We buy for technical colleges and public training workshops in several countries, by open tender. They need a six-axis collaborative robot arm with a suction tool, for teaching and for light handling beside people.

1. Carry 5 kg, tool included, with its centre up to 100 mm from the tool face, at a working reach of 850 mm from the shoulder axis. Return to a point within ±0.1 mm.
2. Every joint reaches 180°/s and turns a full turn either way from its middle.
3. Arm and suction tool together weigh at most 21 kg.
4. Work unfenced to ISO 10218-1 and ISO/TS 15066. If power fails at rest, no joint sags more than 2°. A technician can free each joint without power.
5. Stand on our pedestals: closed top, 165 mm across, four M8 on a 132 mm circle, two 8 mm pins on a 120 mm circle midway between bolts. The cable leaves sideways.
6. Run from our control box: 48 V DC, 7 A lasting and 12 A for seconds, RS-485, 6.3 mm screened cable. Typical use is 200 W.
7. Tool face to ISO 9409-1-50-4-M6, with an eight-pin M8 connector: 12 or 24 V at 0.6 A, two digital inputs, two digital outputs and two analogue inputs.
8. The suction tool lifts parts of 0.8 kg, and parts of 0.3 kg that offer only 15 mm of flat face and stand 30 mm proud of their tray. The cell supplies 0.6 bar of vacuum by a 4 mm hose. Hold with a factor of two.
9. Protection to IP54.
10. College staff exchange a joint with ordinary hand tools and stock at most three kinds of spare joint.
11. We need 4,000 a year at no more than €9,000 each, without the control box.
12. The maker builds servo drives and machines aluminium. It can't cut fine gears, and can fund at most four die sets of over €50,000 each.

## Design

**What the load asks of each axis**

1. I size the joints for the arm stretched level. The wrist axis then lies 425 + 392.25 = 817 mm from the shoulder. The load lies up to √(94.65² + 182.3²) = 205 mm further. The load gives 49 N × 1.02 m = 50 N m. The links add about 55 N m, estimated from 8.4 kg for the upper arm, 2.3 kg for the forearm and 1.2 kg for each wrist link. The shoulder therefore holds about 105 N m.

2. By the same sum the elbow holds about 46 N m and the first wrist axis about 10.8 N m. The base carries no weight about its own axis, only acceleration and the tilting load.

**Six joints from two modules**

3. Axes 1 to 3 share a large module, 116 mm across and 140 mm long. Axes 4 to 6 share a small one, 75 mm across. One size throughout would add about 2.5 kg in each of three wrists and bring the arm to about 26 kg. Six tailored sizes would break the limit on spares. A middle size for the elbow would save mass, but costs another casting die.

4. Each module is a T: the output at one end, a side port for a neighbouring link and a cap at the other end. The two arm tubes lie 121.3 mm apart sideways, which leaves 41.3 mm between their surfaces when they pass.

**Torque without backlash**

5. A planetary gear with 3 arcmin of play would move the tool 0.8 mm at 900 mm. I buy strain wave units, 101:1, sizes 25 and 14, each with a crossed roller output bearing. The maker has no gear cutting to do.

| | Axes 1–3 | Axes 4–6 |
|---|---|---|
| Largest holding torque | 105 N m | 10.8 N m |
| Gear, mean / peak | 108 / 150 N m | 11 / 28 N m |
| Motor × 101 × 0.7 | 2.4 → 170 N m | 0.42 → 30 N m |
| Connection, by friction | 287 N m | 102 N m |

6. The connection figure is ten screws × preload × 0.15 × radius. M4 at 3 N m gives 3,750 N on a 51 mm radius; M3 at 1.3 N m gives 2,170 N on 31.5 mm. Tilting the large bearing with 150 N m puts about 400 N on its most loaded roller, which the supplier must confirm.

7. At 180°/s the motors turn at 3,030 rpm. Wound for 3,600 and 3,800 rpm at 48 V, they make 40 and 38 V there. The rest of the supply drives current.

8. The rear shaft bearing is flanged and clamped, so it takes the wave generator's thrust both ways. The front bearing floats on a wave washer.

**Holding the arm when power fails**

9. A bought friction brake in all six joints works against the price. Instead, a spring lifts the head of a pin between the arms of a stamped star on the motor shaft, and a small solenoid pushes the pin clear. With three arms a joint drops at most 120°/101 = 1.2° before the catch; the small star's four arms give 0.9°. With the cap off, a finger on the solenoid's plunger frees the joint.

10. The star sits in a slip clutch, which softens a catch at speed. The large one slips at 250 N × 2 faces × 0.15 × 18.9 mm × 101 = 143 N m, above the 105 N m to be held.

**Wires through the middle**

11. Slip rings would cost money in six places, and one turn each way doesn't need them. Power and bus wires run through a tube that turns only with the output, inside the hollow motor shaft, and twist there. The large tube has a 17 mm bore, the small one 8 mm with a PTFE liner.

12. Power pairs are AWG18 from the base joint to the elbow, AWG22 in the forearm and fine-stranded AWG26 in the wrists, each thinner pair behind its own fuse. AWG26 bears 3,500° a metre, so a full turn needs 103 mm. The wrist tube and its bushes give 98 mm; the straight lengths at the mouths must give the rest.

13. The same tube carries the output angle back to a magnetic encoder behind the drive board. An optical disc reads the motor: 1,350 lines × 4 × 101 is 0.01 mm at 900 mm. Two controllers in each joint compare the encoders and the phase currents. The second can cut the gate driver's supply and the brake's current.

**Links and castings**

14. At 12,000 a year of each size, the housings are die-cast in A380, with walls of 2.2 and 1.7 mm. Milling them from solid would work against the price. The shape needs 1.5° of draft, three slides and 0.5 mm of stock on machined faces. Gear, stator and bearing seats are bored in one chucking. The elbow adapter is the third and last casting.

15. The links are extruded 6063 tubes, which need no such die. The upper one is 85 × 7 mm because six M3 threads and a dowel sit in each end wall. The forearm is 75 × 3 mm. In its bored end, 2.5 mm thick, 150 N m gives 15 MPa, or about 45 MPa at a pin hole.

16. Output flanges, tool flange and base are turned from 6061 bar. The gland enters the base's side, since the pedestal top is closed. Caps are moulded in PP. Star, plates and clamps are stamped.

**The suction tool**

17. Only the area inside a cup's 0.8 mm lip surely pulls. A 20 mm cup at 0.6 bar pulls 16.0 N there; 0.8 kg with a factor of two needs 15.7 N. A 14 mm cup pulls 7.2 N against 5.9 N, where a 12 mm one would give 5.1 N, a factor of only 1.7. The large cup stands at 38°. Leaning the wrist brings it square to a part and keeps the small cup 15 mm clear of that plane. With the tool upright the large cup hangs 24 mm lower, so the small one reaches only raised parts. A valve in each cup's holder shuts off an uncovered cup.

**Making and buying**

- Cast, bore, mill, then powder coat; machined seats are masked.
- Flanges, arm tubes, base and the suction tool's aluminium pieces are anodised. Motor shafts are 7075, ground and hard anodised.
- Bought: gears, frameless motors, bearings, seals, encoder discs and rings, solenoids, connectors, cups and fittings.

**Building and servicing**

1. Bond the stator into the housing and the rotor onto its shaft.
2. Clamp the rear bearing, then fit shaft, seal, gear and output flange from the output end.
3. From the cap end fit brake, cooling plate, boards and encoders. A shim picked by gauge sets the magnet ring over its reader.
4. Build upward from the base, laying wires through each open link.
5. At a module's output and at the forearm's wrist end, pass the screw heads through keyholes, twist 7.5° or 9.5° to a pin, and tighten with an open spanner. The upper tube's flanges have plain holes.
6. Plug and tie the wires, push home the slide ring, which went on before the connection, stretch on the band, fit the cap, then calibrate. Tie the vacuum hose along the outside.

To exchange a joint, reverse steps 6 and 5.

**Check against the brief**

1. Payload: to be tested, with gear life. On estimated link masses, shoulder and first wrist come within 2 to 3% of the gears' mean limits and exceed their nominal 67 and 7.8 N m: the links must be weighed and the life worked out. Reach: met, 900 mm with the tool pointing outward. Repeatability: to be tested.
2. Speed: the motors' no-load speeds allow it; under full load it is to be tested. Peak torque isn't available at that speed. 150 N m at 180°/s asks 471 W / 0.7 = 673 W; the box gives 576 W. Full turn: missed at the elbow, which folds to about 165° before the wrist meets the base joint, and at the shoulder: hanging straight down, the elbow meets any pedestal taller than about 0.28 m. The controller also keeps the last cap off the forearm: with the tool within 47° of pointing away from the forearm, it stops wrist 1 short of the tube. Will the buyer accept these limits at elbow, shoulder and first wrist? Clearing the pedestal means setting the upper arm further out from the base axis, at a cost in mass. The elbow would need a shorter forearm, further from the upper arm, and a longer upper arm to keep the reach, which loads the shoulder's gear more and may overload it, with only 3 N m to spare. At the first wrist, the last module would have to sit further from the forearm. The wrists' wire twist is to be tested.
3. Mass: 18.4 kg for the arm and an estimated 0.6 kg for the tool, against 21 kg; not shown until weighed.
4. Sag: missed at the shoulder. The star catches after 1.2°, but the clutch then slips: at 70% gear efficiency, 1.19° × 143 / (143 − 0.7 × 105) = 2.4° in all. A fourth arm on the large star would give 1.8°; it must be drawn and tested. Release by hand: met, by a 3.5 mm push on a plunger that stands 5 mm proud. Safety standards and catches at full speed: to be tested. At a friction of 0.25 the clutches slip only at 239 and 47 N m, above the gears' 150 and 28 N m; the supplier must confirm a rare overload. The star's stress in such a catch is also high. If it breaks, the arm can fall on someone: the star must be reshaped until a catch at 3,030 rpm stays below yield, and repeated catches must prove it. A heavier star would strike the pin harder.
5. Pedestal: met, with a 149 mm foot, four M8 holes on 132 mm and two pin holes on 120 mm; the cable gland reaches 10 mm past the pedestal's edge.
6. Supply: 48 V, RS-485 and 6.3 mm cable met; currents and typical power to be tested.
7. Tool face: met, with four M6 and a 6 mm pin on 50 mm. Connector: eight pins carry the supply, its return and the six signals; the 0.6 A is to be tested.
8. Suction: to be tested with both cups. Inside their lips, 18.4 mm and 12.4 mm across, they pull 16.0 N and 7.2 N, a factor of 2.0 and 2.5. If hose and valves leave the large cup less than 0.59 bar, it must be wider. It clears the tray by 30 − 24 = 6 mm. The small cup leaves only 0.5 mm a side on a 15 mm face; whether its lip stays on that face when pressed flat must be tried.
9. IP54: lip seals, bands and gaskets are provided, and each cap screw has an O-ring under its head, since no gasket covers its hole; to be tested. The alignment screws and the upper tube's bolted faces still need sealing.
10. Service: two kinds of joint, released with a spanner and hexagon keys. Missed at the wrists: the contacts of their wires must leave the plug housings to pass the 7 mm tube, which takes an extraction tool, and at the last wrist the wires are soldered to the tool board. The tool board must get sockets, and spare small joints their leads ready in the tube; whether the plugs fit the tool flange has to be worked out.
11. Price: not costed. Shared modules, castings, extruded tubes and the pin brake serve it.
12. Tooling: three casting dies planned; not costed. Of the cap moulds and stamping tools, only one may pass €50,000.

**A star that may break and wrists that need an extraction tool**

The model that follows still has the present star and tool board. The star holds up release, because people work beside the arm and the shoulder sags too far. So do the tool board, which misses the brief, and the buyer's answer on elbow, shoulder and first wrist.

design.py (build123d, millimetres) builds the pieces and their assembly, and ends with product, the parts list, where each made piece names the folder of its shop programs. Its other words: bodies: what moves as one, the first standing still; joins: how the copies of a body hold; joints: a tree, each at 0 in the pose drawn; stops: copies that meet at the end of a range; couples: gears, screws, belts and cables; followers: pushed along until they touch; springs: their two ends; order: each copy with the way it comes from, and how far; show: about six seconds of the product at work; stands: false if it is held, hung or bolted down; mounted: what a wall, door or bench holds; yearly: how many are made in a year; spec: the ratings, loads, sizes and flows of such a product; drives: what moves each axis; tools: tool points with their payload; unit: two parts of one bought reducer or screw; harnesses: wires and cables with their ends, holds and runs, cut to length. Part 1 of 3:

FILE: design.py
"""Six-axis collaborative arm, 5 kg payload, 850 mm reach, with a suction tool.

Three large and three small joint modules share one layout. In a module z runs from the output face toward the cap,
and the side port points along +x. A connection's frame lies on the mating face, with z into the output flange.
"""
import functools
import math

from build123d import *


# ---- Links and pose
UPPER_ARM, FOREARM = 425, 392.25
SHOULDER_HEIGHT, WRIST_OFFSET, TOOL_REACH = 89.2, 109.15, 82.3
UPPER_ARM_ANGLE, FOREARM_ANGLE, WRIST_ANGLE = 124.5, 12.3, 34.7  # above +x
TOOL_LEAN, TOOL_TURN = 8, 135

# ---- Fits and shop sizes
LEAD_IN = 0.5
SLIP, PILOT_PLAY, BOND = 0.04, 0.1, 0.1  # on the diameter, taken on the shaft
RING_GRIP, RING_PLAY, LIP_SQUEEZE = 0.005, 0.01, 0.35  # on the radius: k5 journals, the G6 seat in which the front outer ring slides, a seal's lip
PRESS = 0.02  # on the radius
STOCK, DRAFT, LUG_WALL = 0.5, 1.5, 1.3  # of the die castings
PITCH = {2.5: 0.45, 3: 0.5, 4: 0.7, 5: 0.8, 6: 1}
CLEARANCE = {2.5: 2.9, 3: 3.4, 4: 4.5, 5: 5.5, 6: 6.6}
SOCKET_HEAD = {3: (5.5, 2.5), 4: (7, 3), 5: (8.5, 4), 6: (10, 5)}  # ISO 4762: diameter, key
HEXAGON_HEAD = {3: (5.5, 2), 4: (7, 2.8)}  # ISO 4017: across flats, height
BUTTON_HEAD = {2.5: (4.7, 1.4, 1.5), 3: (5.7, 1.65, 2)}  # ISO 7380: diameter, height, key

# ---- Joint modules: (large, small)
MODULE = dict(
    name=("Large", "Small"),
    r=(58, 37.5),  # barrel
    tee=(67.9, 47.3),  # output face to the port's axis
    port=(67.9, 47.35),  # module's axis to the port's face
    blend=(14, 10),  # width of the blend between barrel and port
    rim=(114, 73), slant=(15, 22),  # slanted opening, on the axis
    top=(140, 104.5), crown=(7, 11), dome=(1.5, 2), cap_wall=(2.5, 1.8),  # cap
    cap_ribs=((), ((180, 36), (160, 27))),  # angle and length of the low ribs on the cap's long side
    post_r=(49.5, 29), post_angles=((45, 135, 225, 315), (60, 180, 300)),  # cap screws and all that stands under them
    nose_r=(56.5, 36.1), nose_z=(7.6, 6.5), band_z=(9, 8),  # seat of slide ring and band; an open spanner 3.6 or 3.2 thick passes under the nose
    flange_t=(3, 2.5), hub_z=(10, 8), boss=(6, 6),  # output flange
    screw=(4, 3), screw_r=(51, 31.5), screw_length=(12, 8),  # connection screws
    washer=(8, 6), washer_t=(0.8, 0.6), slot=(4.3, 3.2),  # ISO 10644, captive under the heads: about 215 MPa on the flange at 3 and 1.3 N m
    keyhole=(8.4, 6.6), twist=(7.5, 9.5),  # so that the washers bear mostly clear of the keyholes
    pilot_r=(46.5, 28), pilot_bore_r=(42.5, 25),
    wall=(2.2, 1.7), web=(4, 3), rib=(3, 2), socket=(40, 27), window_r=(10, 8),  # casting
    gear=(25, 14), gear_r=(55, 35), gear_length=(34, 23.5), brim=(3, 2.5),  # hat-type strain wave unit
    spline_r=(42.5, 25), spline_t=(10, 6), mesh_r=(31.75, 17.8), recess_r=(34, 19),
    race_r=(44.5, 26.1), roller=(4.6, 3), rollers=(48, 40),  # crossed roller bearing
    gear_screws=(12, 8), outer_pcr=(51, 32), inner_pcr=(38.5, 22), outer_length=(30, 25), inner_length=(30, 20),
    stator_r=(42.5, 25), gap_r=(31.5, 17.5), stack=(23, 14), winding=(5.5, 4), bare=(2.2, 1.6), rotor_r=(25.5, 13),  # motor
    shaft_r=(15, 8.5), shaft_bore_r=(11.5, 6), cam_seat_r=(17, 10), seal_r=(19, 11), seal_od=(48, 28), track_w=(13, 9),
    bearing_r=(21, 13), bearing_w=(7, 5), wave_h=(2, 1.4), wave_id=(35, 21.4), wave_t=(0.5, 0.3),  # the front bearing floats on the wave washer
    # The rear bearing's flange is clamped to the housing and takes the wave generator's thrust, 120 and 40 N at peak torque, both ways
    collar_r=(22.5, 14), collar_t=(1.5, 1.1), clamp_bore_r=(19.5, 12), clamp_pcr=(26, 17.5),
    carrier_r=(47, 28), carrier_t=(2, 1.5), sleeve=(3, 2.5), rear_wall=(3, 2),
    tube_r=(10, 5), tube_bore_r=(8.5, 4), tube_bearing_r=(13.5, 7.5), bush_wall=(1, 0.5),
    nut_flats=(24, 13), nut_r=(13.5, 7.3), nut_h=(4, 2.5), nut_pitch=(1, 0.5), tube_thread=(6.7, 4.9), shim_r=(14, 6),  # the nut clamps shim, magnet ring and bearing on the output tube
    star_r=(44, 25), brake_r=(46.5, 28.5), brake_angle=(105, 135),  # the tips run about 0.9 clear of posts and fence
    star_arms=(3, 4), star_ring_r=(21, 13), star_t=(1.2, 1), star_root=(11, 6), star_tip=(2.6, 2.2), star_fillet=(20, 6),
    guide_wall=(3.5, 2.2), guide_core=(16, 0),  # the brake pin's boss takes the star's blow; the large one is cored from both ends
    # Slip clutch: bronze on steel at friction 0.15 to 0.25 holds 140 to 240 and 28 to 47 N m at the joint
    clutch_r=(22, 14), cone_d=((30.5, 43), (17.3, 27.7)), cone_t=(0.65, 0.4), cone_free=(1.55, 1), cone_fitted=(0.9, 0.55), cone_newtons=(250, 80),
    clip_t=(1.5, 1), clip_groove_r=(14.3, 8.1), clip_edge=(2.4, 1.4), clip_back=(3.5, 2.3), clip_lug=(5, 3.8), clip_gap=(4.2, 3.3),  # DIN 471
    notch_r=(46.5, 28.5), notch_w=(12, 9),  # the power plugs pass from the port to the board
    groove_depth=(1.15, 1.25),  # an O-ring takes the play out of the code disc's hub
    disc_r=(26.5, 18.5), lines=(1350, 900), code_angle=(0, 180), magnet_r=(28, 15), pole_pairs=(64, 32),  # encoders
    board_r=(53.5, 33), board_bore_r=(20, 11.7), reader_bore_r=(16, 6.5), plate_r=(30, 20.5), cap_standoff=(21, 11),
    slots=((18, 22, 26), (10.5, 14, 17.5)),  # radii of the rear plate's curved slots
    plug_r=(45, 26.5), encoder_plug_r=(34, 24.5), lead_angle=(245, 247), reader_plug_angle=(192, 234),
    plugs=(dict(port_power=63, port_bus=343, tube_power=151, tube_bus=329, motor=281, brake=86, encoder=170, wrist_power=122),
           dict(port_power=80, port_bus=339, tube_power=161, tube_bus=319, motor=275, brake=106, encoder=203)),
    rated=(108, 11), peak=(150, 28),  # N m at the output; rated is the gear's limit for mean torque, which the motor exceeds
    running=(67, 7.8), motor_torque=(2.4, 0.42), motor_rpm=(3600, 3800),  # the gear's nominal torque at 2000 rpm; the motor makes 40 and 38 V at 180 deg/s
    motor_amps=(9.8, 1.1),  # rms at rated torque and 70 % gear efficiency; standing, one phase carries up to 13.9 or 1.6 A, and 19.2 or 4 A at peak torque
    lead=("AWG14", "AWG22"), lead_pitch=(2.5, 1.5), lead_window=(10, 8), motor_notch=((6.5, 21), (4, 11)),  # the notch's reach inward of the motor's socket, and its width
    tie_turn=(42, 56), loop=(dict(power=150, bus=75), dict(power=150, bus=90)),  # degrees from a plug to its pair's tie on the rear plate, and how far the pair loops on from there
    tails=(dict(port_power=37, port_bus=27, tube_power=39, tube_bus=37, wrist_power=36), dict(port_power=28, port_bus=22, tube_power=30, tube_bus=31)),  # from plug to tie
    lead_crest=(36, 25), free_lengths=(dict(motor=90, brake=32, encoder=42), dict(motor=65, brake=30, encoder=32)),
)
PORT_STEP, PORT_LAND = 0.3, 5  # the port is a little slimmer than the barrel, and plain at its end
CROTCH = (1.5, 2.5, 2)  # blend toward the output, toward the cap and at the sides
SCREW_ANGLES = [side * angle for side in (1, -1) for angle in range(30, 180, 30)]  # five a side
PILOT_LENGTH, LOCK_DEPTH, LOCK_SEAT, LOCK_LENGTH = 7, 4.3, 5, 8  # spigot, and the alignment screw across it
PIN_D, PIN_LENGTH, PIN_PROUD, PIN_HOLE, PIN_PLAY = 3, 6, 2, 4.5, 0.2  # a pin stops where its hole's reaming ends
CAP_TAPER, LIP, LIP_H, SKIRT, SKIRT_PLAY, NOTCH_R = 3.5, 1.5, 3.5, 0.6, 0.3, 3.6  # the lip's skirt overlaps the housing and keeps the gasket in
CAP_RIB_R, CAP_RIB_SUNK = (1.6, 0.9), 1  # a rib is a slim cone that runs out into the flank
GASKET_T, GASKET_SQUEEZE, BAND_GRIP, BAND_SQUEEZE = 2, 0.7, 0.2, 0.6
RECESS, BEARING_Z, SEAL_W, FLAT = 1.5, 4.5, 4, 1
TRACK_T, CAM_SPACER_T = 0.28, 1  # the seal's wear sleeve, and the ring that keeps the wave generator on
CARRIER_SUNK = 0.2  # the seal carrier's rim lies below the gear's seat, so that the brim bears on the housing alone
AIR_GAP, MAGNET_OVERHANG, SLOTS, POLES = 0.6, 2, 18, 16
CORD, GROOVE_W, HUB_WALL, HUB_PLAY = 1.5, 2, 2.2, 0.1  # O-ring and hub of the code disc, and its end play between the circlips
DISC_GAP, CODE_T, LINES_AN_INCH, POLE_W, TRACK_GAP = 2.4, 0.6, 225, 1.28, 3.6  # as the optical and the magnetic reader ask
CLUTCH_Z, CLUTCH_WALL, CLUTCH_WASHER_T, CLUTCH_PLAY = 4, 1.5, 1, 0.1  # above the rear wall
CLAMP_T, CLAMP_RIM, CLAMP_NIP, CLAMP_SCREW, CLAMP_SCREW_LENGTH, COLLAR_PLAY = 1, 3, 0.05, 2.5, 5, 0.2  # ring on the rear bearing's flange
FENCE_T, FENCE_H = 1.6, 7  # keeps the port's wires off the star wheel
GUIDE_CORE_D, GUIDE_FLOOR = 3.4, 1.5  # tip of the cored lead in the brake pin's guide, and the floor under its spring
BRAKE_D, BRAKE_PLAY, BRAKE_SHANK, BRAKE_STROKE = 5, 0.08, 18, 3.5  # the play lets the air out of the guide
BRAKE_HEAD_D, BRAKE_HEAD_H = 11, 3
SPRING_D, SPRING_WIRE, SPRING_COILS, SPRING_FITTED, SPRING_FREE = 4.5, 0.3, 8, 6, 14  # under the pin: 1.1 N released, 0.6 N engaged
SOLENOID_D, SOLENOID_H, SOLENOID_THREAD, SOLENOID_PITCH, PLUNGER_D, PUSH_ROD_D = 11, 15, 6, 0.5, 5, 2
PLUNGER_TAIL = 1.5  # stands out of the solenoid's back, so that a finger frees the brake
POST_H, POST_D, COOLING_T, PAD_T, BOARD_T, PLATE_T = 8, 6, 2, 0.5, 1.6, 0.8
STANDOFF_AF, BOARD_STANDOFF, PLATE_STANDOFF, EAR_R, SLOT_W = 5, 6, 6, 3.9, 1.5
BOARD_STUD, WASHER_D, WASHER_T, PAD_SQUEEZE = 8, 7, 0.5, 0.1
PEG_D, PEG_PITCH, PEG_INWARD = 3, 16, 3.15  # the two pegs of the large motor's Mega-Fit socket
POST_THREAD, BUSH_LENGTH, BUSH_FLANGE = 7, 5, 1
TUBE_BEARING_W, TUBE_BEARING_FLANGE, TUBE_BEARING_LIP, MAGNET_T, TUBE_STEP = 4, 0.8, 0.9, 2.3, 0.5
SHIM_T, SHIM_RANGE = 1, 0.8  # picked for each joint, in steps of 0.1, so that the magnet ring runs 0.3 to 0.4 over its reader

# ---- Base: 149 mm, four M8 on 132 mm, two 8 mm pins
BASE_R, BASE_EDGE, BASE_FLOOR, BASE_PCR, BASE_HOLE, BASE_POCKET, BASE_FOOT = 74.5, 20, 4, 66, 8.5, 16.5, 11
BASE_PIN, BASE_PIN_R, BASE_PIN_DEPTH = 8, 60, 9
BASE_LOCK_TURN, BASE_LOCK_SEAT, BASE_LOCK_LENGTH, BASE_LOCK_POCKET, BASE_LOCK_FLOOR = 15, 68, 25, 12, 13.5  # alignment screw, beside the gland
GLAND_THREAD, GLAND_PITCH, GLAND_Z, GLAND_SEAT, GLAND_AF, GLAND_H, GLAND_LENGTH = 12, 1.5, 10, 73.5, 14, 19, 6  # its corners turn 1.9 clear of the mounting face
CABLE_D, CABLE_WAY = 6.3, 8.5

# ---- Tubes and elbow adapter
UPPER_TUBE_D, UPPER_TUBE_WALL, UPPER_SEAT_R, UPPER_FLANGE_T = 85, 7, 36, 4
FOREARM_TUBE_D, FOREARM_TUBE_WALL, FOREARM_SEAT_R, FOREARM_BORE_R = 75, 3, 35, 22
LAP, SPIGOT_WALL = 25, 4.5  # spigots, bonded into the tubes' bored ends
END_PCR, END_ANGLES, END_SCREW, END_DOWEL = 39.25, range(30, 360, 60), 12, 8  # six M3 and a dowel in each end of the upper tube's wall
END_DOWEL_PROUD = 2.5  # into a blind hole of the flange, which traps the dowel
TUBE_PIN_SUNK = 0.5
TUBE_PINS = ((10, 0), (17, 0), (10, 180))  # from the tube's wrist end, and round it from the cap's side
ADAPTER_H, ADAPTER_END_R, ADAPTER_CROWN, ADAPTER_WALL = 103, 47, 9, 3.5
ADAPTER_NECK, ADAPTER_BLENDS = 74, (10, 9, 2, 16)
TIE_W, TIE_T, TIE_HEAD, TIE_TAIL, TIE_SKEW = 3.6, 1.2, (4, 6, 4.8), 36, 20
UPPER_TIE, FOREARM_TIE = 319, 92  # from the shoulder's and the elbow's axis

# ---- Tool flange: ISO 9409-1-50-4-M6
FACE_R, FACE_STEP, FACE_PCR, FACE_RECESS_R, FACE_RECESS, FACE_THREAD, FACE_PIN = 31.5, 6.5, 25, 15.75, 6, 8.6, 6
FLANGE_ROOM, TOOL_BOARD_R, TOOL_BOARD_PCR, TOOL_BOARD_ANGLES = 22, 25, 19, (90, 180, 270)
CONNECTOR_Z, CONNECTOR_FLAT, CONNECTOR_FLAT_W, CONNECTOR_D, CONNECTOR_OUT, CONNECTOR_IN = 14.5, 34.5, 15, 8, 9, 7  # M8, eight pins
PIN_RELIEF_R, PIN_RELIEF, TOOL_SPACER = 15.5, 2.5, (6, 1.5)  # the tool board stands clear of the flange
FACE_DOWEL = 10  # the tool's collar centres before the dowel enters
TOOL_SOCKETS = {"J1": (-13.5, 4), "J2": (-13.5, -4), "J3": (10, 0)}  # on the tool board
TOOL_TIE_X, TOOL_SLOT, TOOL_SLOT_PITCH = -6.5, (5, 2.6), 8  # three slots for the two pairs' ties
TOOL_NETS = {"AI2": "white", "AI3": "brown", "DI1": "green", "DI0": "yellow", "+24V": "grey", "DO1": "pink", "DO0": "blue", "GND": "red"}  # pins 1 to 8
ENCODER_NETS = {"+5V": "red", "GND": "black", "SCK": "yellow", "MISO": "green", "MOSI": "blue", "CS": "white"}
LOCK_TURN = -60  # from the connector to the alignment screw

# ---- Suction tool: z from the tool face
COLLAR_R, COLLAR_Z, SPOOL_R, SPOOL_BORE_R, SPOOL_H, SPOOL_WINDOW = 36.5, (-6, 9), 31.5, 16, 39, 26
DISC_R, DISC_T, DISC_HUB_R, DISC_HUB_H, DISC_PCR = 45, 8, 28.5, 8, 24
DISC_SPIGOT, DISC_DOWEL_AT = 3, (28.8, 45)  # the dowel's radius and angle: the head fits one way only
POST_X, POST_W, POST_T, POST_STEP, POST_END = -11, 30, 20, 117, 162
LAP_RELIEF = 0.3  # the lap's shoulder stands clear of the block, whose foot seats on the post's end
BLOCK_X, BLOCK_T, FOOT_X, FOOT_T = (-8, 18), 14, (-27, 25), 9
BLOCK_GROOVES, BLOCK_GROOVE = ((9.5, 131, 159), (3.5, 120, 159)), (3, 1.5)  # x, from, to; width and depth
CUP_Y, FOOT_BACK = (0, 12), 20  # the straight cup stands behind the angled one, with a free way ahead
BLOCK_SCREWS, BLOCK_PORTS, CUP_X = ((-2, 134), (-2, 154)), (126, 143), (8, -11)
PORT_THREAD, FITTING_THREAD = 4, 3  # M5 air ports
AIR_BORE, STEM_LENGTH, CUP_D, SWIVEL_CUP_D, SWIVEL_LENGTH, SWIVEL_ANGLE, SWIVEL_TURN = 2.5, 17, 14, 20, 28, 38, 38
SWIVEL_STUD, LOCK_NUT = 6.5, (8, 2.5)  # ISO 4035 M5, which holds the angled cup's aim


class Module:
    """One column of MODULE."""

    def __init__(self, column):
        vars(self).update({key: pair[column] for key, pair in MODULE.items()})


def tan(degrees):
    return math.tan(math.radians(degrees))


def stacked(j):
    """Adds the heights that a module's parts stack up to."""
    j.port_r = j.r - PORT_STEP
    j.dome_x = j.r * tan(CAP_TAPER) * tan(j.slant)
    j.seat = j.hub_z + j.gear_length  # the gear's brim lies here
    j.race_z = j.hub_z + j.spline_t + 0.5
    j.cam_z = j.hub_z + j.spline_t + 4
    j.stack_z = j.seat + j.carrier_t + 1 + j.winding
    j.stack_top = j.stack_z + j.stack
    j.deck = j.stack_top + j.winding + 1 + j.rear_wall  # back of the rear wall
    j.tail_z = j.deck + 2  # back of the rear bearing
    j.rear_z = j.tail_z - j.bearing_w
    j.collar_z = j.tail_z - j.collar_t
    j.wave_z = BEARING_Z - j.wave_h
    j.sleeve_r = j.stator_r + j.sleeve
    j.cooling_z = j.deck + POST_H
    j.pin_z = j.cooling_z - BRAKE_HEAD_H - BRAKE_STROKE
    j.spring_z = j.pin_z - BRAKE_SHANK - SPRING_FITTED
    j.star_z = j.deck + CLUTCH_Z + CLUTCH_WALL
    j.cone_z = j.star_z + j.star_t + CLUTCH_WASHER_T
    j.board_z = j.cooling_z + COOLING_T + PAD_T
    j.code_z = j.board_z + BOARD_T + DISC_GAP
    j.clips = (j.cone_z + j.cone_fitted, j.code_z + CODE_T)  # behind the clutch, and behind the code disc
    j.shaft_end = j.clips[1] + j.clip_t + j.clip_edge
    j.cord_z = (sum(j.clips) + j.clip_t) / 2
    j.code_r = j.lines / LINES_AN_INCH * 25.4 / math.tau
    j.nonius_r = j.pole_pairs * POLE_W / math.pi - TRACK_GAP / 2
    j.reader_z = j.board_z + BOARD_T + BOARD_STANDOFF
    j.plate_z = j.reader_z + BOARD_T + PLATE_STANDOFF
    j.steady_z = j.plate_z + PLATE_T + TUBE_BEARING_FLANGE - TUBE_BEARING_W
    j.shim_z = j.steady_z - MAGNET_T - SHIM_T
    j.tube_end = j.steady_z + TUBE_BEARING_W + j.nut_h + SHIM_RANGE + 0.4
    j.cap_seat = j.plate_z + PLATE_T + j.cap_standoff
    j.port_thread = j.screw_length - j.flange_t + 1
    j.gear_thread = j.race_z + j.outer_length - j.seat + 1.5
    return j


LARGE, SMALL = stacked(Module(0)), stacked(Module(1))
BASE_H = SHOULDER_HEIGHT - LARGE.tee
FLANGE_H = TOOL_REACH - SMALL.tee
ADAPTER_TEE = LARGE.port + SMALL.tee + SMALL.port - WRIST_OFFSET
UPPER_TUBE_LENGTH = UPPER_ARM - 2 * (LARGE.port + UPPER_FLANGE_T)
END_THREAD, END_DOWEL_HOLE = END_SCREW - UPPER_FLANGE_T + 1.5, END_DOWEL - END_DOWEL_PROUD + 0.5
LINER_LENGTH = SMALL.boss + SMALL.tube_end - 2 * BUSH_LENGTH  # between the bushes of a wrist's output tube
FOREARM_TUBE_LENGTH = FOREARM - ADAPTER_NECK - SMALL.port - SMALL.band_z
TUBE_PIN_FLOOR = FOREARM_TUBE_D / 2 - TUBE_PIN_SUNK - PIN_LENGTH  # the forearm's pins stop in blind holes
POST_Z = SPOOL_H + DISC_T + DISC_HUB_H
UP = (Align.CENTER, Align.CENTER, Align.MIN)
DOWN = (Align.CENTER, Align.CENTER, Align.MAX)
FLIP = Rot(180, 0, 0)


# ---------------------------------------------------------------- sketches and features
def polar(r, degrees):
    return r * math.cos(math.radians(degrees)), r * math.sin(math.radians(degrees))


def around(r, angles, z=0):
    return [Rot(0, 0, angle) * Pos(r, 0, z) for angle in angles]


def radial(r, angle, z):
    """A place on a round face, with its z outward."""
    return Rot(0, 0, angle) * Pos(r, 0, z) * Rot(0, 90, 0)


def gear_angles(j):
    return [(k + 0.5) * 360 / j.gear_screws for k in range(j.gear_screws)]


def port_frame(j):
    return Location(Plane((j.port, 0, j.tee), x_dir=(0, 0, 1), z_dir=(1, 0, 0)))


def rim_plane(j, lift=0):
    return Plane(Pos(0, 0, j.rim) * Rot(0, -j.slant, 0)).offset(lift)


def broken(corners):
    """An outline of (r, z) corners; a third number is that corner's chamfer."""
    points = []
    for k, (r, z, *size) in enumerate(corners):
        for other in (corners[k - 1], corners[(k + 1) % len(corners)]) if size else ():
            share = size[0] / math.dist((r, z), other[:2])
            points.append((r + (other[0] - r) * share, z + (other[1] - z) * share))
        if not size:
            points.append((r, z))
    return points


def half_section(corners, rounds=()):
    """The sketch of a turned shape; rounds: (corner's index, radius)."""
    with BuildSketch(Plane.XZ) as section:
        with BuildLine():
            Polyline(broken(corners), close=True)
        make_face()
        for k, radius in rounds:
            fillet(section.vertices().sort_by_distance(corners[k][:2])[0], radius)
    return section.sketch


def ring(inner, outer, low, high):
    return [(inner, low), (outer, low), (outer, high), (inner, high)]


def turned(corners, rounds=()):
    with BuildPart() as body:
        revolve(half_section(corners, rounds), Axis.Z)
    return body.part


def drilled(d, depth):
    """The room of a blind hole, down from z = 0."""
    return turned([(0, 0), (d / 2, 0), (d / 2, -depth), (0, -depth - d / 2 / tan(70))])


def tapped(d, depth):
    """The room of a blind thread, drilled three pitches deeper."""
    core, floor = (d - PITCH[d]) / 2, depth + 3 * PITCH[d]
    return turned([(0, 0), (d / 2, 0), (d / 2, -depth), (core, -depth), (core, -floor), (0, -floor - core / tan(70))])


def cast_rib(start, end, width, top, bottom):
    """A rib along x that widens downward by the draft."""
    foot = width / 2 + (top - bottom) * tan(DRAFT)
    with BuildPart() as rib:
        with BuildSketch(Plane.YZ.offset(start)):
            Polygon((-foot, bottom), (foot, bottom), (width / 2, top), (-width / 2, top), align=None)
        extrude(amount=end - start)
    return rib.part


def cast_boss(r, top, bottom):
    return turned([(0, bottom), (r + (top - bottom) * tan(DRAFT), bottom), (r, top), (0, top)])


def cast_lug(j, depth, width=None):
    """Carries a thread of a connection and runs out into the wall, down from the mating face."""
    with BuildPart() as lug:
        with BuildSketch(Plane.XY.offset(STOCK)):
            with Locations((j.screw_r + 6, 0)):
                SlotCenterToCenter(12, width or j.screw + 2 * LUG_WALL)
        extrude(amount=-depth - STOCK, taper=-1)
    return lug.part


def neck(barrel, r, tee, face, widths, steps=12, count=48):
    """A side port of radius r that flows into a barrel of radius barrel(z). widths: of the blend below, aslant, above and beside."""
    rings = [[] for _ in range(steps + 1)]
    for k in range(count):
        c, s = polar(1, 45 + (k + 0.5) * 360 / count)
        sunk = lambda q: math.sqrt(max((barrel(tee + q * c) - 0.15) ** 2 - (q * s) ** 2, 0))
        width = widths[2 if c > 0 else 0] * c ** 4 + widths[1] * (2 * s * c) ** 2 + widths[3] * s ** 4
        corner, start = sunk(r), face - PORT_LAND
        flare = r + width * corner / math.hypot(corner, 1.5 * r * s * s)
        poles = [(start, r), (min(corner + 0.3 * width, start - 1), r), (corner, r), (sunk(flare), flare)]
        meridian = Edge.make_bezier(*[(x, q * s, tee + q * c) for x, q in poles])
        for i, points in enumerate(rings):
            points.append(meridian @ (i / steps))
    mouth = [Vector(face, p.Y, p.Z) for p in rings[0]]
    root = [Vector(-5, p.Y / 4, tee + (p.Z - tee) / 4) for p in rings[0]]
    wires = [Wire(Edge.make_spline(points, periodic=True, parameters=list(range(count + 1)))) for points in (mouth, *rings, root)]
    skins = [Shell.make_loft(wires[:2], True), Shell.make_loft(wires[1:-1]), Shell.make_loft(wires[-2:], True)]
    return Solid(Shell([Face(wires[0]), *(face for skin in skins for face in skin.faces()), Face(wires[-1])]))


def socket_cuts(j, lock=True):
    """What is machined where an output flange seats: pilot bore, ten threads, pin hole and the alignment screw's hole."""
    r, floor = j.pilot_r, -PILOT_LENGTH - 0.5
    cuts = [turned([(0, floor), (r, floor), (r, -LEAD_IN), (r + LEAD_IN, 0), (0, 0)]), Pos(-j.screw_r, 0) * drilled(PIN_D, PIN_HOLE)]
    thread = tapped(j.screw, j.port_thread)
    cuts += [spot * thread for spot in around(j.screw_r, SCREW_ANGLES)]
    if lock:
        hole = turned([(0, -LOCK_SEAT - 1), (CLEARANCE[3] / 2, -LOCK_SEAT - 1), (CLEARANCE[3] / 2, 0), (3, 0), (3, 8), (0, 8)])
        cuts.append(radial(r + LOCK_SEAT, 0, -LOCK_DEPTH) * hole)
    return cuts


def keyholes(j):
    """Ten keyholes, and the slot whose end stops the twist at the alignment pin."""
    with BuildSketch() as holes:
        for angle, width in [*((a, j.slot) for a in SCREW_ANGLES), (180, PIN_D + 0.1)]:
            SlotArc(arc(j.screw_r, angle, j.twist), width)
        with Locations(*around(j.screw_r, [a + j.twist for a in SCREW_ANGLES])):
            Circle(j.keyhole / 2)
    return holes.sketch


def arc(r, start, size):
    return Edge.make_circle(r, start_angle=start, end_angle=start + size)


def spigot(j, bore_r=None):
    """Corners of the pilot that enters a port."""
    return [(bore_r or j.pilot_bore_r, -PILOT_LENGTH), (j.pilot_r - PILOT_PLAY / 2, -PILOT_LENGTH, LEAD_IN), (j.pilot_r - PILOT_PLAY / 2, 0)]


def lock_thread(j, bore_r=None):
    return radial(j.pilot_r + 1, 0, -LOCK_DEPTH) * turned(ring(0, 1.5, (bore_r or j.pilot_bore_r) - j.pilot_r - 2, 0))


def flatted_bore(j, play):
    """The hole of a part that the two flats on the motor shaft's tail drive."""
    with BuildSketch() as bore:
        Circle(j.shaft_r + play)
        Rectangle(2 * (j.shaft_r - FLAT + play + SLIP / 2), 3 * j.shaft_r, mode=Mode.INTERSECT)
    return bore.sketch


# ---------------------------------------------------------------- housing
@functools.cache
def housing_skin(j):
    with BuildPart() as skin:
        with Locations(Pos(0, 0, j.nose_z - STOCK) * Rot(0, 0, 180)):
            Cylinder(j.r, j.top, align=UP)
        add(neck(lambda z: j.r, j.port_r, j.tee, j.port + STOCK, (CROTCH[0], j.blend, *CROTCH[1:])))
        split(bisect_by=rim_plane(j), keep=Keep.BOTTOM)
        with Locations((0, 0, j.seat)):  # the posts may stand above the rim
            Cylinder(j.post_r + POST_D / 2 + 1, j.cooling_z - j.seat + 1, align=UP)
    return skin.part


def housing_bore(j):
    """Seats of gear, seal carrier, stator and rear bearing, from the mouth inward."""
    winding_r = j.stator_r - j.bare + 1
    return [(j.gear_r + 0.3, j.nose_z), (j.gear_r, j.nose_z + 0.3), (j.gear_r, j.seat), (j.carrier_r, j.seat), (j.carrier_r, j.seat + j.carrier_t),
            (j.stator_r, j.seat + j.carrier_t, LEAD_IN), (j.stator_r, j.stack_top), (winding_r, j.stack_top), (winding_r, j.rear_z + 0.5),
            (j.bearing_r, j.rear_z + 0.5, 0.3), (j.bearing_r, j.tail_z + 2)]


def collar_seat(j):
    """The room that is milled for the rear bearing's flange and its clamp ring."""
    r, face, outer = j.collar_r + COLLAR_PLAY, j.tail_z - CLAMP_NIP, j.clamp_pcr + CLAMP_RIM + STOCK
    return [(0, j.collar_z - 0.3), (j.bearing_r, j.collar_z - 0.3), (j.bearing_r + 0.3, j.collar_z), (r, j.collar_z), (r, face), (outer, face), (outer, face + 1), (0, face + 1)]


@functools.cache
def gear_room(j):
    """The room for gear and motor, as cast."""
    lean = lambda r, low, high: [(r, low), (r - (high - low) * tan(DRAFT), high)]
    ceiling, boss_r = j.deck - j.rear_wall, j.bearing_r + j.sleeve
    corners = [(0, j.nose_z - STOCK), *lean(j.gear_r - 0.3, j.nose_z - STOCK, j.seat - STOCK), *lean(j.stator_r - 0.3, j.seat - STOCK, j.stack_top - STOCK),
               *lean(j.stator_r - j.bare + 0.7, j.stack_top - STOCK, ceiling), (boss_r + 0.2, ceiling), (boss_r, j.rear_z),
               *lean(j.bearing_r - STOCK, j.rear_z, j.tail_z + STOCK), (0, j.tail_z + STOCK)]
    with BuildPart() as room:
        revolve(half_section(corners), Axis.Z)
        if j.guide_core:  # a flute in the stator's seat cores out the foot of the brake pin's boss
            with Locations(*around(j.stator_r, [j.brake_angle])):
                add(cast_boss(j.sleeve, j.spring_z - GUIDE_FLOOR, j.seat - 1))
    return room.part


@functools.cache
def cap_room(j):
    """The room round and behind the stator's sleeve, with ribs for the gear's screws, the posts and the brake pin."""
    floor, mouth = j.seat + j.web, j.rim + j.r * tan(j.slant) + 1
    wall_r, boss_r = j.r - j.wall, j.bearing_r + j.sleeve
    corners = [(0, j.tail_z + STOCK), (boss_r, j.tail_z + STOCK), (boss_r + 0.3, j.deck), (j.sleeve_r, j.deck), (j.sleeve_r + (j.deck - floor) * tan(DRAFT), floor),
               (wall_r - (mouth - floor) * tan(DRAFT), floor), (wall_r, mouth), (0, mouth)]
    ribs = [(gear_angles(j), 2 * j.screw - 0.5, j.seat + j.gear_thread + 4.5), (j.post_angles, POST_D - 2, j.deck - 1), ([j.brake_angle], PIN_D, j.deck - 1)]
    with BuildPart() as room:
        revolve(half_section(corners, [(4, 1.5), (5, 1.5)]), Axis.Z)
        for angles, width, top in ribs:
            with Locations(*around(0, angles)):
                add(cast_rib(j.stator_r, j.r, width, top, floor - 1), mode=Mode.SUBTRACT)
        with Locations(*around(j.post_r, j.post_angles)):
            add(cast_boss(POST_D / 2, j.cooling_z + STOCK, floor - 1), mode=Mode.SUBTRACT)
        with Locations(*around(j.clamp_pcr, j.post_angles)):
            add(cast_boss(CLAMP_RIM, j.tail_z + STOCK, j.deck - 1), mode=Mode.SUBTRACT)
        with Locations(*around(j.brake_r, [j.brake_angle])):
            add(cast_boss(BRAKE_D / 2 + j.guide_wall, j.deck + STOCK, floor - 1), mode=Mode.SUBTRACT)
            if j.guide_core:
                add(Pos(0, 0, j.deck + STOCK) * FLIP * cast_boss(GUIDE_CORE_D / 2, j.guide_core, -1))
        with BuildSketch(Plane.XY.offset(j.deck + FENCE_H)):
            with Locations((j.notch_r - FENCE_T / 2, 0)):
                SlotOverall(j.notch_w + 2, FENCE_T, rotation=90)
        extrude(amount=floor - 1 - j.deck - FENCE_H, taper=-0.6, mode=Mode.SUBTRACT)
    return room.part


def wire_window(j, r, depth, taper):
    """The channel that leads from the port's middle toward the cap, in the port's frame."""
    length = j.pilot_r - j.window_r - 3
    with BuildPart() as window:
        with BuildSketch(Plane.XY.offset(STOCK)):
            with Locations((length / 2, 0)):
                SlotCenterToCenter(length, 2 * r)
        extrude(amount=-depth - STOCK, taper=taper)
    return window.part


@functools.cache
def port_room(j):
    """The pockets between the port's ribs, and its wire window."""
    r, frame = j.port_r - j.wall - 0.3, port_frame(j)
    with BuildPart() as room:
        with Locations(frame):
            add(turned([(0, -j.socket), (r - j.socket * tan(DRAFT), -j.socket), (r, STOCK), (0, STOCK)]))
            with Locations(*around(0, [angle for angle in (*SCREW_ANGLES, 180) if abs(angle) > 30])):
                add(cast_rib(j.window_r, j.screw_r, j.rib, STOCK, -j.socket), mode=Mode.SUBTRACT)
            with Locations(*around(0, [*SCREW_ANGLES, 180])):
                add(cast_lug(j, j.socket), mode=Mode.SUBTRACT)
            add(cast_rib(j.pilot_r - 3, j.r, 8.5, STOCK, -j.socket), mode=Mode.SUBTRACT)  # takes the alignment screw
            add(wire_window(j, j.window_r + j.rib, j.socket, -DRAFT), mode=Mode.SUBTRACT)
        Cylinder(j.r, j.top, rotation=(0, 0, 180), align=UP, mode=Mode.SUBTRACT)
        with Locations(frame):
            add(wire_window(j, j.window_r, j.port - j.r + 5.5, DRAFT))
    return room.part


@functools.cache
def make_housing(j):
    with BuildPart() as housing:
        add(housing_skin(j))
        for room in (gear_room(j), cap_room(j), port_room(j)):
            add(room, mode=Mode.SUBTRACT)
        revolve(half_section([(0, 0), (j.r + 0.2, 0), (j.r + 0.2, j.band_z), (j.nose_r, j.band_z), (j.nose_r, j.nose_z), *housing_bore(j), (0, j.tail_z + 2)]), Axis.Z, mode=Mode.SUBTRACT)
        revolve(half_section(collar_seat(j)), Axis.Z, mode=Mode.SUBTRACT)
        with Locations(*around(j.clamp_pcr, j.post_angles, j.tail_z)):  # tapped through the rear wall
            Cylinder(CLAMP_SCREW / 2, j.bearing_w, align=DOWN, mode=Mode.SUBTRACT)
        with Locations(port_frame(j)):
            Cylinder(j.r, 2 * STOCK, align=UP, mode=Mode.SUBTRACT)
            add(socket_cuts(j), mode=Mode.SUBTRACT)
        with Locations(*[spot * FLIP for spot in around(j.outer_pcr, gear_angles(j), j.seat)]):
            add(tapped(j.screw, j.gear_thread), mode=Mode.SUBTRACT)
        with Locations(*around(j.post_r, j.post_angles, j.cooling_z)):
            Cylinder(POST_D / 2 + 0.5, 2 * STOCK, align=UP, mode=Mode.SUBTRACT)
            add(tapped(3, POST_THREAD), mode=Mode.SUBTRACT)
        with Locations(*around(j.brake_r, [j.brake_angle], j.spring_z)):  # guide of the brake pin
            Cylinder(BRAKE_D / 2, j.pin_z - j.spring_z, align=UP, mode=Mode.SUBTRACT)
        with Locations(*around(j.stator_r + 1.5, [j.lead_angle], j.stack_top + 0.3)):  # way out for the motor's leads
            Cylinder(j.lead_window / 2, j.deck - j.stack_top, align=UP, mode=Mode.SUBTRACT)
    return housing.part


# ---------------------------------------------------------------- cap, gasket, ring and band
def cap_dome(j, wall):
    """A tapered dome, set off toward the port so that it meets the slanted rim all round."""
    r, top, low = j.r - wall, j.top - wall, j.rim - j.r / 2
    edge = (r - (top - j.dome - j.rim) * tan(CAP_TAPER), top - j.dome)
    with BuildPart() as dome:
        with BuildSketch(Plane.XZ) as section:
            with BuildLine():
                Polyline((0, top), (0, low), (r + (j.rim - low) * tan(CAP_TAPER), low), edge)
                TangentArc((0, top), edge, tangent=(1, 0))
            make_face()
            fillet(section.vertices().sort_by_distance(edge)[0], j.crown - wall)
        revolve(axis=Axis.Z)
    return Pos(j.dome_x, 0) * dome.part


def cap_notch(r):
    with BuildPart() as notch:
        with BuildSketch():
            with Locations((8, 0)):
                SlotCenterToCenter(16, 2 * r)
        extrude(amount=12, taper=-6)
        fillet(notch.faces().sort_by(Axis.Z)[0].edges(), r - 3)
    return notch.part


def cap_flank(j, angle):
    """A place on the dome's flank where it meets the rim, with its z up the flank."""
    rise = polar(j.r, angle)[0] * tan(j.slant)
    return Pos(j.dome_x, 0) * Rot(0, 0, angle) * Pos(j.r - rise * tan(CAP_TAPER), 0, j.rim + rise) * Rot(0, -CAP_TAPER, 0)


@functools.cache
def cap_outside(j):
    with BuildPart() as cap:
        with Locations((0, 0, j.rim)):
            Cone(j.r + LIP + j.r * tan(1), j.r + LIP - j.r * tan(1), 2 * j.r)
        split(bisect_by=rim_plane(j, LIP_H), keep=Keep.BOTTOM)
        fillet(cap.faces().sort_by(Axis.Z)[-1].edges(), LIP - 0.4)
        add(cap_dome(j, 0))
        for angle, length in j.cap_ribs:
            with Locations(cap_flank(j, angle) * Pos(-CAP_RIB_SUNK, 0) * Rot(0, 0, 180)):
                Cone(*CAP_RIB_R, length, align=UP)
        with Locations(*around(j.post_r, j.post_angles, j.cap_seat + j.cap_wall)):
            add(cap_notch(NOTCH_R), mode=Mode.SUBTRACT)
    return cap.part


@functools.cache
def cap_inside(j):
    with BuildPart() as room:
        add(cap_dome(j, j.cap_wall))
        with Locations(*around(j.post_r, j.post_angles, j.cap_seat)):
            add(cap_notch(NOTCH_R + j.cap_wall), mode=Mode.SUBTRACT)
    return room.part


def gasket_room(j):
    with BuildPart() as room:
        Cylinder(j.r + SKIRT_PLAY, j.top, align=UP)
        split(bisect_by=rim_plane(j, GASKET_T - GASKET_SQUEEZE), keep=Keep.BOTTOM)
    return room.part


def make_cap(j):
    with BuildPart() as cap:
        add(cap_outside(j))
        split(bisect_by=rim_plane(j, -SKIRT))
        add(gasket_room(j), mode=Mode.SUBTRACT)
        add(cap_inside(j), mode=Mode.SUBTRACT)
        with Locations(*around(j.post_r, j.post_angles, j.cap_seat)):
            Cylinder(CLEARANCE[3] / 2, j.cap_wall, align=UP, mode=Mode.SUBTRACT)
    return cap.part


def make_gasket(j):
    stretch = math.hypot(1, tan(j.slant))
    with BuildPart() as gasket:
        with BuildSketch():
            Ellipse((j.r + 0.2) * stretch, j.r + 0.2)
            Ellipse((j.r - 3) * stretch, j.r - 3, mode=Mode.SUBTRACT)
        extrude(amount=GASKET_T)
    return gasket.part


def slide_ring_profile(j):
    return [(j.nose_r + 0.1, 0), (j.r + 0.1, 0), (j.r + 0.1, j.flange_t, 0.3), (j.nose_r + 0.1, j.flange_t)]


def make_slide_ring(j):
    with BuildPart() as slide_ring:
        revolve(half_section(slide_ring_profile(j)), Axis.Z)
    return slide_ring.part


def band_profile(j):
    """Drawn free: it grips the nose, clears the turning flange and presses the slide ring onto the next link."""
    low, high, r = j.flange_t - BAND_SQUEEZE / 2, j.band_z + BAND_SQUEEZE / 2, j.nose_r
    return [(r + BAND_GRIP, low), (r + BAND_GRIP, j.nose_z - LEAD_IN), (r - BAND_GRIP, j.nose_z), (r - BAND_GRIP, high), (j.r + 0.2, high), (j.r + 0.2, low)]


def make_band(j):
    with BuildPart() as band:
        revolve(half_section(band_profile(j)), Axis.Z)
    return band.part


# ---------------------------------------------------------------- turned parts of a module
def output_flange_profile(j):
    top, boss_r = j.hub_z + RECESS, j.tube_r + 2.5
    return [(j.tube_r, -j.boss), (boss_r, -j.boss), (boss_r, 0), (j.pilot_bore_r, 0), *spigot(j), (j.nose_r, 0, 0.3), (j.nose_r, j.flange_t), (j.spline_r, j.flange_t),
            (j.spline_r, j.hub_z), (j.recess_r - SLIP / 2, j.hub_z), (j.recess_r - SLIP / 2, top, 0.3), (j.bearing_r + RING_PLAY, top, LEAD_IN),
            (j.bearing_r + RING_PLAY, j.wave_z), (j.tube_r, j.wave_z)]


def make_output_flange(j):
    with BuildPart() as flange:
        revolve(half_section(output_flange_profile(j)), Axis.Z)
        extrude(keyholes(j), j.flange_t, dir=(0, 0, 1), mode=Mode.SUBTRACT)
        with Locations(*around(j.inner_pcr, gear_angles(j))):
            Hole(CLEARANCE[j.screw] / 2)
        add(lock_thread(j), mode=Mode.SUBTRACT)
    return flange.part


def output_tube_profile(j):
    foot, head, r = j.wave_z, j.shim_z, j.tube_r
    return [(j.tube_bore_r, -j.boss, 0.3), (r - SLIP / 2, -j.boss, 0.3), (r - SLIP / 2, foot), (r + TUBE_STEP, foot), (r + TUBE_STEP, head),
            (r - 0.01, head), (r - 0.01, j.tube_end, 0.3), (j.tube_bore_r, j.tube_end, 0.3)]


def make_output_tube(j):
    with BuildPart() as tube:
        revolve(half_section(output_tube_profile(j)), Axis.Z)
    return tube.part


def tube_nut_profile(j):
    """Its collar bears on the inner ring only."""
    r = j.tube_r
    return [(r, 0), (r + 0.7, 0), (r + 0.7, 0.4), (j.nut_r, 0.4, 0.3), (j.nut_r, j.nut_h), (r, j.nut_h)]


def make_tube_nut(j):
    with BuildPart() as nut:
        revolve(half_section(tube_nut_profile(j)), Axis.Z)
        extrude(hexagon(j.nut_flats, turn=0), j.nut_h, mode=Mode.INTERSECT)
    return nut.part


def motor_shaft_profile(j):
    front, rotor_z, end = BEARING_Z + j.bearing_w, j.stack_z - MAGNET_OVERHANG, j.shaft_end
    journal, tail, cam_seat, rotor_seat = j.shaft_r + RING_GRIP, j.shaft_r - SLIP / 2, j.cam_seat_r + RING_GRIP, j.rotor_r - SLIP / 2
    return [(j.shaft_bore_r, BEARING_Z), (journal, BEARING_Z, LEAD_IN), (journal, front + CAM_SPACER_T), (cam_seat, front + CAM_SPACER_T, 0.3), (cam_seat, j.cam_z), (j.seal_r, j.cam_z, 0.3),
            (j.seal_r, rotor_z - 1.5), (j.rotor_r + 1.5, rotor_z - 1.5), (j.rotor_r + 1.5, rotor_z), (rotor_seat, rotor_z), (rotor_seat, j.stack_top + MAGNET_OVERHANG, LEAD_IN),
            (j.shaft_r + 1.4, j.stack_top + MAGNET_OVERHANG), (j.shaft_r + 1.4, j.rear_z), (journal, j.rear_z), (journal, j.tail_z), (tail, j.tail_z + LEAD_IN), (tail, end, 0.3), (j.shaft_bore_r, end)]


def shaft_grooves(j):
    """Floor radius, top and width of the grooves for the two circlips and the O-ring."""
    return [*((j.clip_groove_r, z + j.clip_t, j.clip_t + 0.1) for z in j.clips), (j.shaft_r - j.groove_depth, j.cord_z + GROOVE_W / 2, GROOVE_W)]


def make_motor_shaft(j):
    front, outward = BEARING_Z + j.bearing_w + CAM_SPACER_T, (Align.MIN, Align.CENTER, Align.MIN)
    with BuildPart() as shaft:
        revolve(half_section(motor_shaft_profile(j)), Axis.Z)
        for r, top, width in shaft_grooves(j):
            revolve(half_section(ring(r, j.shaft_r + 1, top - width, top)), Axis.Z, mode=Mode.SUBTRACT)
        with Locations((j.cam_seat_r - FLAT, 0, front)):  # flat that drives the wave generator
            Box(2 * FLAT, 2 * j.cam_seat_r, j.cam_z - front, align=outward, mode=Mode.SUBTRACT)
        with Locations(*around(j.shaft_r - FLAT, (0, 180), j.tail_z)):  # flats that drive clutch and code disc
            Box(2 * FLAT, 2 * j.shaft_r, j.shaft_end - j.tail_z, align=outward, mode=Mode.SUBTRACT)
    return shaft.part


def seal_carrier_profile(j):
    """A light press fit under the gear's brim; the shaft's collar draws it out."""
    low, face, top, r = j.seat - SEAL_W, j.seat + CARRIER_SUNK, j.seat + j.carrier_t, j.seal_od / 2
    return [(r, low, LEAD_IN), (r + 2, low), (r + 2, face), (j.carrier_r + PRESS, face), (j.carrier_r + PRESS, top, 0.3), (j.seal_r + 1, top), (j.seal_r + 1, j.seat), (r, j.seat)]


def make_seal_carrier(j):
    with BuildPart() as carrier:
        revolve(half_section(seal_carrier_profile(j)), Axis.Z)
    return carrier.part


def clutch_hub_profile(j):
    """It stands on the rear bearing's inner ring, and its neck centres the star wheel."""
    r, neck_r, low, top = j.shaft_r - FLAT, j.shaft_r + CLUTCH_WALL, j.deck + CLUTCH_Z, j.star_z + j.star_t - 0.2
    return [(r, j.tail_z), (neck_r, j.tail_z), (neck_r, low), (j.clutch_r, low), (j.clutch_r, j.star_z), (neck_r, j.star_z), (neck_r, top), (r, top)]


def make_clutch_hub(j):
    with BuildPart() as hub:
        revolve(half_section(clutch_hub_profile(j)), Axis.Z)
        extrude(flatted_bore(j, 0), j.cone_z, mode=Mode.SUBTRACT)
    return hub.part


def make_clutch_washer(j):
    with BuildPart() as washer:
        Cylinder(j.clutch_r, CLUTCH_WASHER_T, align=UP)
        extrude(flatted_bore(j, CLUTCH_PLAY / 2), CLUTCH_WASHER_T, mode=Mode.SUBTRACT)
    return washer.part

def make_star_wheel(j):
    """A narrow ring of spring steel with tapered arms. Caught at speed, arm and ring take the star's own energy as a spring."""
    root, tip = j.star_ring_r - 2, j.star_r
    with BuildPart() as wheel:
        with BuildSketch() as star:
            Circle(j.star_ring_r)
            with PolarLocations(0, j.star_arms, 180 / j.star_arms):
                Polygon((root, -j.star_root / 2), (tip, -j.star_tip / 2), (tip, j.star_tip / 2), (root, j.star_root / 2), align=None)
            fillet([v for v in star.vertices() if abs(math.hypot(v.X, v.Y) - j.star_ring_r) < 0.01 and abs(v.Y) > 0.01], j.star_fillet)
            fillet([v for v in star.vertices() if math.hypot(v.X, v.Y) > tip], j.star_t / 2)
            Circle(j.shaft_r + CLUTCH_WALL + CLUTCH_PLAY, mode=Mode.SUBTRACT)
        extrude(amount=j.star_t)
    return wheel.part


def make_bearing_clamp(j):
    """It bears on the rear bearing's outer ring only."""
    with BuildPart() as clamp:
        Cylinder(j.clamp_pcr + CLAMP_RIM, CLAMP_T, align=UP)
        Hole(j.clamp_bore_r)
        with Locations(*around(j.clamp_pcr, j.post_angles)):
            Hole(CLEARANCE[CLAMP_SCREW] / 2)
    return clamp.part


def brake_pin_profile():
    r = (BRAKE_D - BRAKE_PLAY) / 2
    return [(0, -BRAKE_SHANK), (r, -BRAKE_SHANK, 0.2), (r, 0, 0.5), (BRAKE_HEAD_D / 2, 0), (BRAKE_HEAD_D / 2, BRAKE_HEAD_H, 0.2), (0, BRAKE_HEAD_H)]


def make_brake_pin():
    with BuildPart() as pin:
        revolve(half_section(brake_pin_profile()), Axis.Z)
    return pin.part


def make_brake_spring():
    # The room that the coil takes when fitted
    with BuildPart() as spring:
        Cylinder(SPRING_D / 2, SPRING_FITTED, align=UP)
        Hole(SPRING_D / 2 - SPRING_WIRE)
    return spring.part


# ---------------------------------------------------------------- plates and boards
def notched_disc(j, notches, hole=CLEARANCE[3], bore_r=None):
    """The round outline behind the motor. Notches: (angle, radius of the floor, width, corner)."""
    wires = [(0, j.notch_r, j.notch_w, 2), (j.lead_angle, j.notch_r, j.lead_window - 1, 2)]
    with BuildSketch() as disc:
        Circle(j.board_r)
        Circle(bore_r or j.clutch_r + 1, mode=Mode.SUBTRACT)
        for angle, floor, width, corner in wires + notches:
            with Locations(*around(floor + 15, [angle])):
                RectangleRounded(30, width, corner, mode=Mode.SUBTRACT)
        with Locations(*around(j.post_r, j.post_angles)):
            Circle(hole / 2, mode=Mode.SUBTRACT)
    return disc.sketch


def pin_notches(j):
    """Room for the soldered pins of the power sockets."""
    sizes = {"port_power": (4, 9), "tube_power": (4, 9), "wrist_power": (4, 7), "motor": j.motor_notch}
    return [(j.plugs[name], j.plug_r - reach, width, 1.5) for name, (reach, width) in sizes.items() if name in j.plugs]


def solenoid_notch(j):
    return [(j.brake_angle, j.brake_r - SOLENOID_D / 2 - 0.5, SOLENOID_D + 1, SOLENOID_D / 2)]


def make_cooling_plate(j):
    with BuildPart() as plate:
        extrude(notched_disc(j, pin_notches(j)), COOLING_T)
        with Locations(polar(j.brake_r, j.brake_angle)):
            Hole(SOLENOID_THREAD / 2)
    return plate.part


def make_thermal_pad(j):
    """Drawn free. Washers in its notches take the clamping force and set the squeeze."""
    seats = [(angle, j.post_r - WASHER_D / 2 - 0.2, WASHER_D + 0.4, WASHER_D / 2) for angle in j.post_angles]
    neighbours = (("port_power", j.post_angles[0]), ("tube_power", j.brake_angle), ("tube_power", j.post_angles[1]), ("motor", j.post_angles[2]))
    sliver = [((j.plugs[name] + angle) / 2, j.plug_r - 4, WASHER_D + 2, 1) for name, angle in neighbours if j is SMALL]
    with BuildPart() as pad:
        extrude(notched_disc(j, pin_notches(j) + solenoid_notch(j) + seats + sliver), PAD_T + PAD_SQUEEZE)
    return pad.part


def make_drive_board(j):
    with BuildPart() as board:
        extrude(notched_disc(j, solenoid_notch(j), 3.2, j.board_bore_r), BOARD_T)
        if j is LARGE:
            with Locations(*around(j.plug_r - PEG_INWARD, [j.plugs["motor"]])), GridLocations(0, PEG_PITCH, 1, 2):
                Hole(PEG_D / 2)
    return board.part


def spider(j, tabs=()):
    """A disc with an arm to each standoff; tabs: (angle, reach, width)."""
    with BuildSketch() as outline:
        Circle(j.plate_r)
        with Locations(*around(j.post_r - 10, j.post_angles)):
            SlotCenterToCenter(20, 2 * EAR_R)
        for angle, reach, width in tabs:
            with Locations(*around(reach - 6, [angle])):
                RectangleRounded(12, width, 1)
        fillet([v for v in outline.vertices() if abs(math.hypot(v.X, v.Y) - j.plate_r) < 0.01 and abs(v.Y) > 0.01], 3)
        with Locations(*around(j.post_r, j.post_angles)):
            Circle(1.6, mode=Mode.SUBTRACT)
    return outline.sketch


def make_encoder_board(j):
    with BuildPart() as board:
        extrude(spider(j, [(j.reader_plug_angle, j.encoder_plug_r + 3, 11)]), BOARD_T)
        Hole(j.reader_bore_r)
    return board.part


def make_slotted_plate(j):
    """A flexure: it centres the output tube's bearing and gives lengthwise."""
    with BuildPart() as plate:
        with BuildSketch():
            add(spider(j))
            Circle(j.tube_bearing_r + BOND / 2, mode=Mode.SUBTRACT)
            for k, r in enumerate(j.slots):
                for start in (15, 195):
                    SlotArc(arc(r, start + 90 * k, 150), SLOT_W, mode=Mode.SUBTRACT)
        extrude(amount=PLATE_T)
    return plate.part


def make_tool_board():
    with BuildPart() as board:
        Cylinder(TOOL_BOARD_R, BOARD_T, align=UP)
        with Locations(*around(TOOL_BOARD_PCR, TOOL_BOARD_ANGLES)):
            Hole(1.6)
        with BuildSketch(), Locations((TOOL_TIE_X, 0)), GridLocations(0, TOOL_SLOT_PITCH, 1, 3):
            SlotOverall(*TOOL_SLOT)
        extrude(amount=BOARD_T, mode=Mode.SUBTRACT)
    return board.part


# ---------------------------------------------------------------- base, tubes, adapter, tool flange
def base_profile():
    return [(0, 0), (BASE_R, 0, LEAD_IN), (BASE_R, BASE_EDGE, 1), (LARGE.r, BASE_EDGE), (LARGE.r, BASE_H), (LARGE.pilot_r, BASE_H, LEAD_IN), (LARGE.pilot_r, BASE_FLOOR), (0, BASE_FLOOR)]


def make_base():
    with BuildPart() as base:
        revolve(half_section(base_profile()), Axis.Z)
        with Locations(Pos(0, 0, BASE_H) * Rot(0, 0, BASE_LOCK_TURN)):
            add(socket_cuts(LARGE, lock=False)[1:], mode=Mode.SUBTRACT)
        with BuildSketch(Plane.XY.offset(BASE_LOCK_FLOOR)):
            with Locations(*around(BASE_LOCK_SEAT + 10, [BASE_LOCK_TURN])):
                RectangleRounded(20, BASE_LOCK_POCKET, 3)
        extrude(amount=BASE_H, mode=Mode.SUBTRACT)
        with Locations(radial(BASE_LOCK_SEAT, BASE_LOCK_TURN, BASE_H - LOCK_DEPTH)):
            Cylinder(CLEARANCE[3] / 2, BASE_LOCK_LENGTH, align=DOWN, mode=Mode.SUBTRACT)
        with BuildSketch(Plane.XY.offset(BASE_FOOT)):
            with PolarLocations(BASE_PCR + 10, 4, 45):
                SlotCenterToCenter(20, BASE_POCKET)
        extrude(amount=BASE_H, mode=Mode.SUBTRACT)
        with PolarLocations(BASE_PCR, 4, 45):
            Hole(BASE_HOLE / 2)
        with Locations(*[spot * FLIP for spot in around(BASE_PIN_R, (90, 270))]):
            add(drilled(BASE_PIN, BASE_PIN_DEPTH), mode=Mode.SUBTRACT)
        with Locations(radial(GLAND_SEAT, 0, GLAND_Z)):
            Box(2 * BASE_H, BASE_R, 5, align=UP, mode=Mode.SUBTRACT)
            Cylinder(GLAND_THREAD / 2, GLAND_LENGTH + 3, align=DOWN, mode=Mode.SUBTRACT)
            Cylinder((GLAND_THREAD - GLAND_PITCH) / 2, GLAND_LENGTH + 7, align=DOWN, mode=Mode.SUBTRACT)
            Cylinder(CABLE_WAY / 2, GLAND_SEAT - LARGE.pilot_r + 2, align=DOWN, mode=Mode.SUBTRACT)
    return base.part


def tube_profile(d, wall, seat_r, length):
    """Extruded tube, bored at both ends for the spigots."""
    r, depth = d / 2 - wall, LAP + 1
    return [(seat_r, 0, 0.3), (d / 2, 0), (d / 2, length), (seat_r, length, 0.3), (seat_r, length - depth), (r, length - depth), (r, depth), (seat_r, depth)]


def upper_tube_ends(angles):
    """Places on both end faces, with z outward."""
    return [end * spot for end in (FLIP, Pos(0, 0, UPPER_TUBE_LENGTH)) for spot in around(END_PCR, angles)]


def make_upper_tube():
    with BuildPart() as tube:
        revolve(half_section(tube_profile(UPPER_TUBE_D, UPPER_TUBE_WALL, UPPER_SEAT_R, UPPER_TUBE_LENGTH)), Axis.Z)
        with Locations(*upper_tube_ends(END_ANGLES)):
            add(tapped(3, END_THREAD), mode=Mode.SUBTRACT)
        with Locations(*upper_tube_ends([0])):  # two dowels in line set the elbow's axis parallel to the shoulder's
            add(drilled(PIN_D, END_DOWEL_HOLE), mode=Mode.SUBTRACT)
    return tube.part


def upper_flange_profile():
    r, top = UPPER_SEAT_R, UPPER_FLANGE_T + LAP
    return [(r - SPIGOT_WALL, 0), (LARGE.pilot_bore_r, 0), *spigot(LARGE), (LARGE.port_r, 0), (LARGE.port_r, UPPER_FLANGE_T, 0.8),
            (r - BOND, UPPER_FLANGE_T), (r - BOND, top, 1), (r - SPIGOT_WALL, top, LEAD_IN)]


def make_upper_flange():
    with BuildPart() as flange:
        revolve(half_section(upper_flange_profile()), Axis.Z)
        with Locations(*around(LARGE.screw_r, SCREW_ANGLES)):
            Hole(CLEARANCE[LARGE.screw] / 2)
        with Locations((-LARGE.screw_r, 0)):
            Hole(PIN_D / 2 + 0.05)
        with Locations(*around(END_PCR, END_ANGLES)):
            Hole(CLEARANCE[3] / 2)
        with Locations((END_PCR, 0, UPPER_FLANGE_T)):
            Cylinder((PIN_D + SLIP / 2) / 2, END_DOWEL_PROUD + 0.5, align=DOWN, mode=Mode.SUBTRACT)
        add(lock_thread(LARGE), mode=Mode.SUBTRACT)
    return flange.part


def adapter_r(z):
    return LARGE.r - (LARGE.r - ADAPTER_END_R) * z / ADAPTER_H


@functools.cache
def adapter_skin():
    r = FOREARM_TUBE_D / 2
    with BuildPart() as skin:
        with Locations(Rot(0, 0, 180)):
            add(turned([(0, -STOCK), (adapter_r(-STOCK), -STOCK), (ADAPTER_END_R, ADAPTER_H), (0, ADAPTER_H + 2)], [(2, ADAPTER_CROWN)]))
        add(neck(adapter_r, r, ADAPTER_TEE, ADAPTER_NECK + STOCK, ADAPTER_BLENDS))
        with Locations(radial(ADAPTER_NECK, 0, ADAPTER_TEE)):
            Cylinder(FOREARM_SEAT_R + STOCK, LAP, align=UP)
    return skin.part
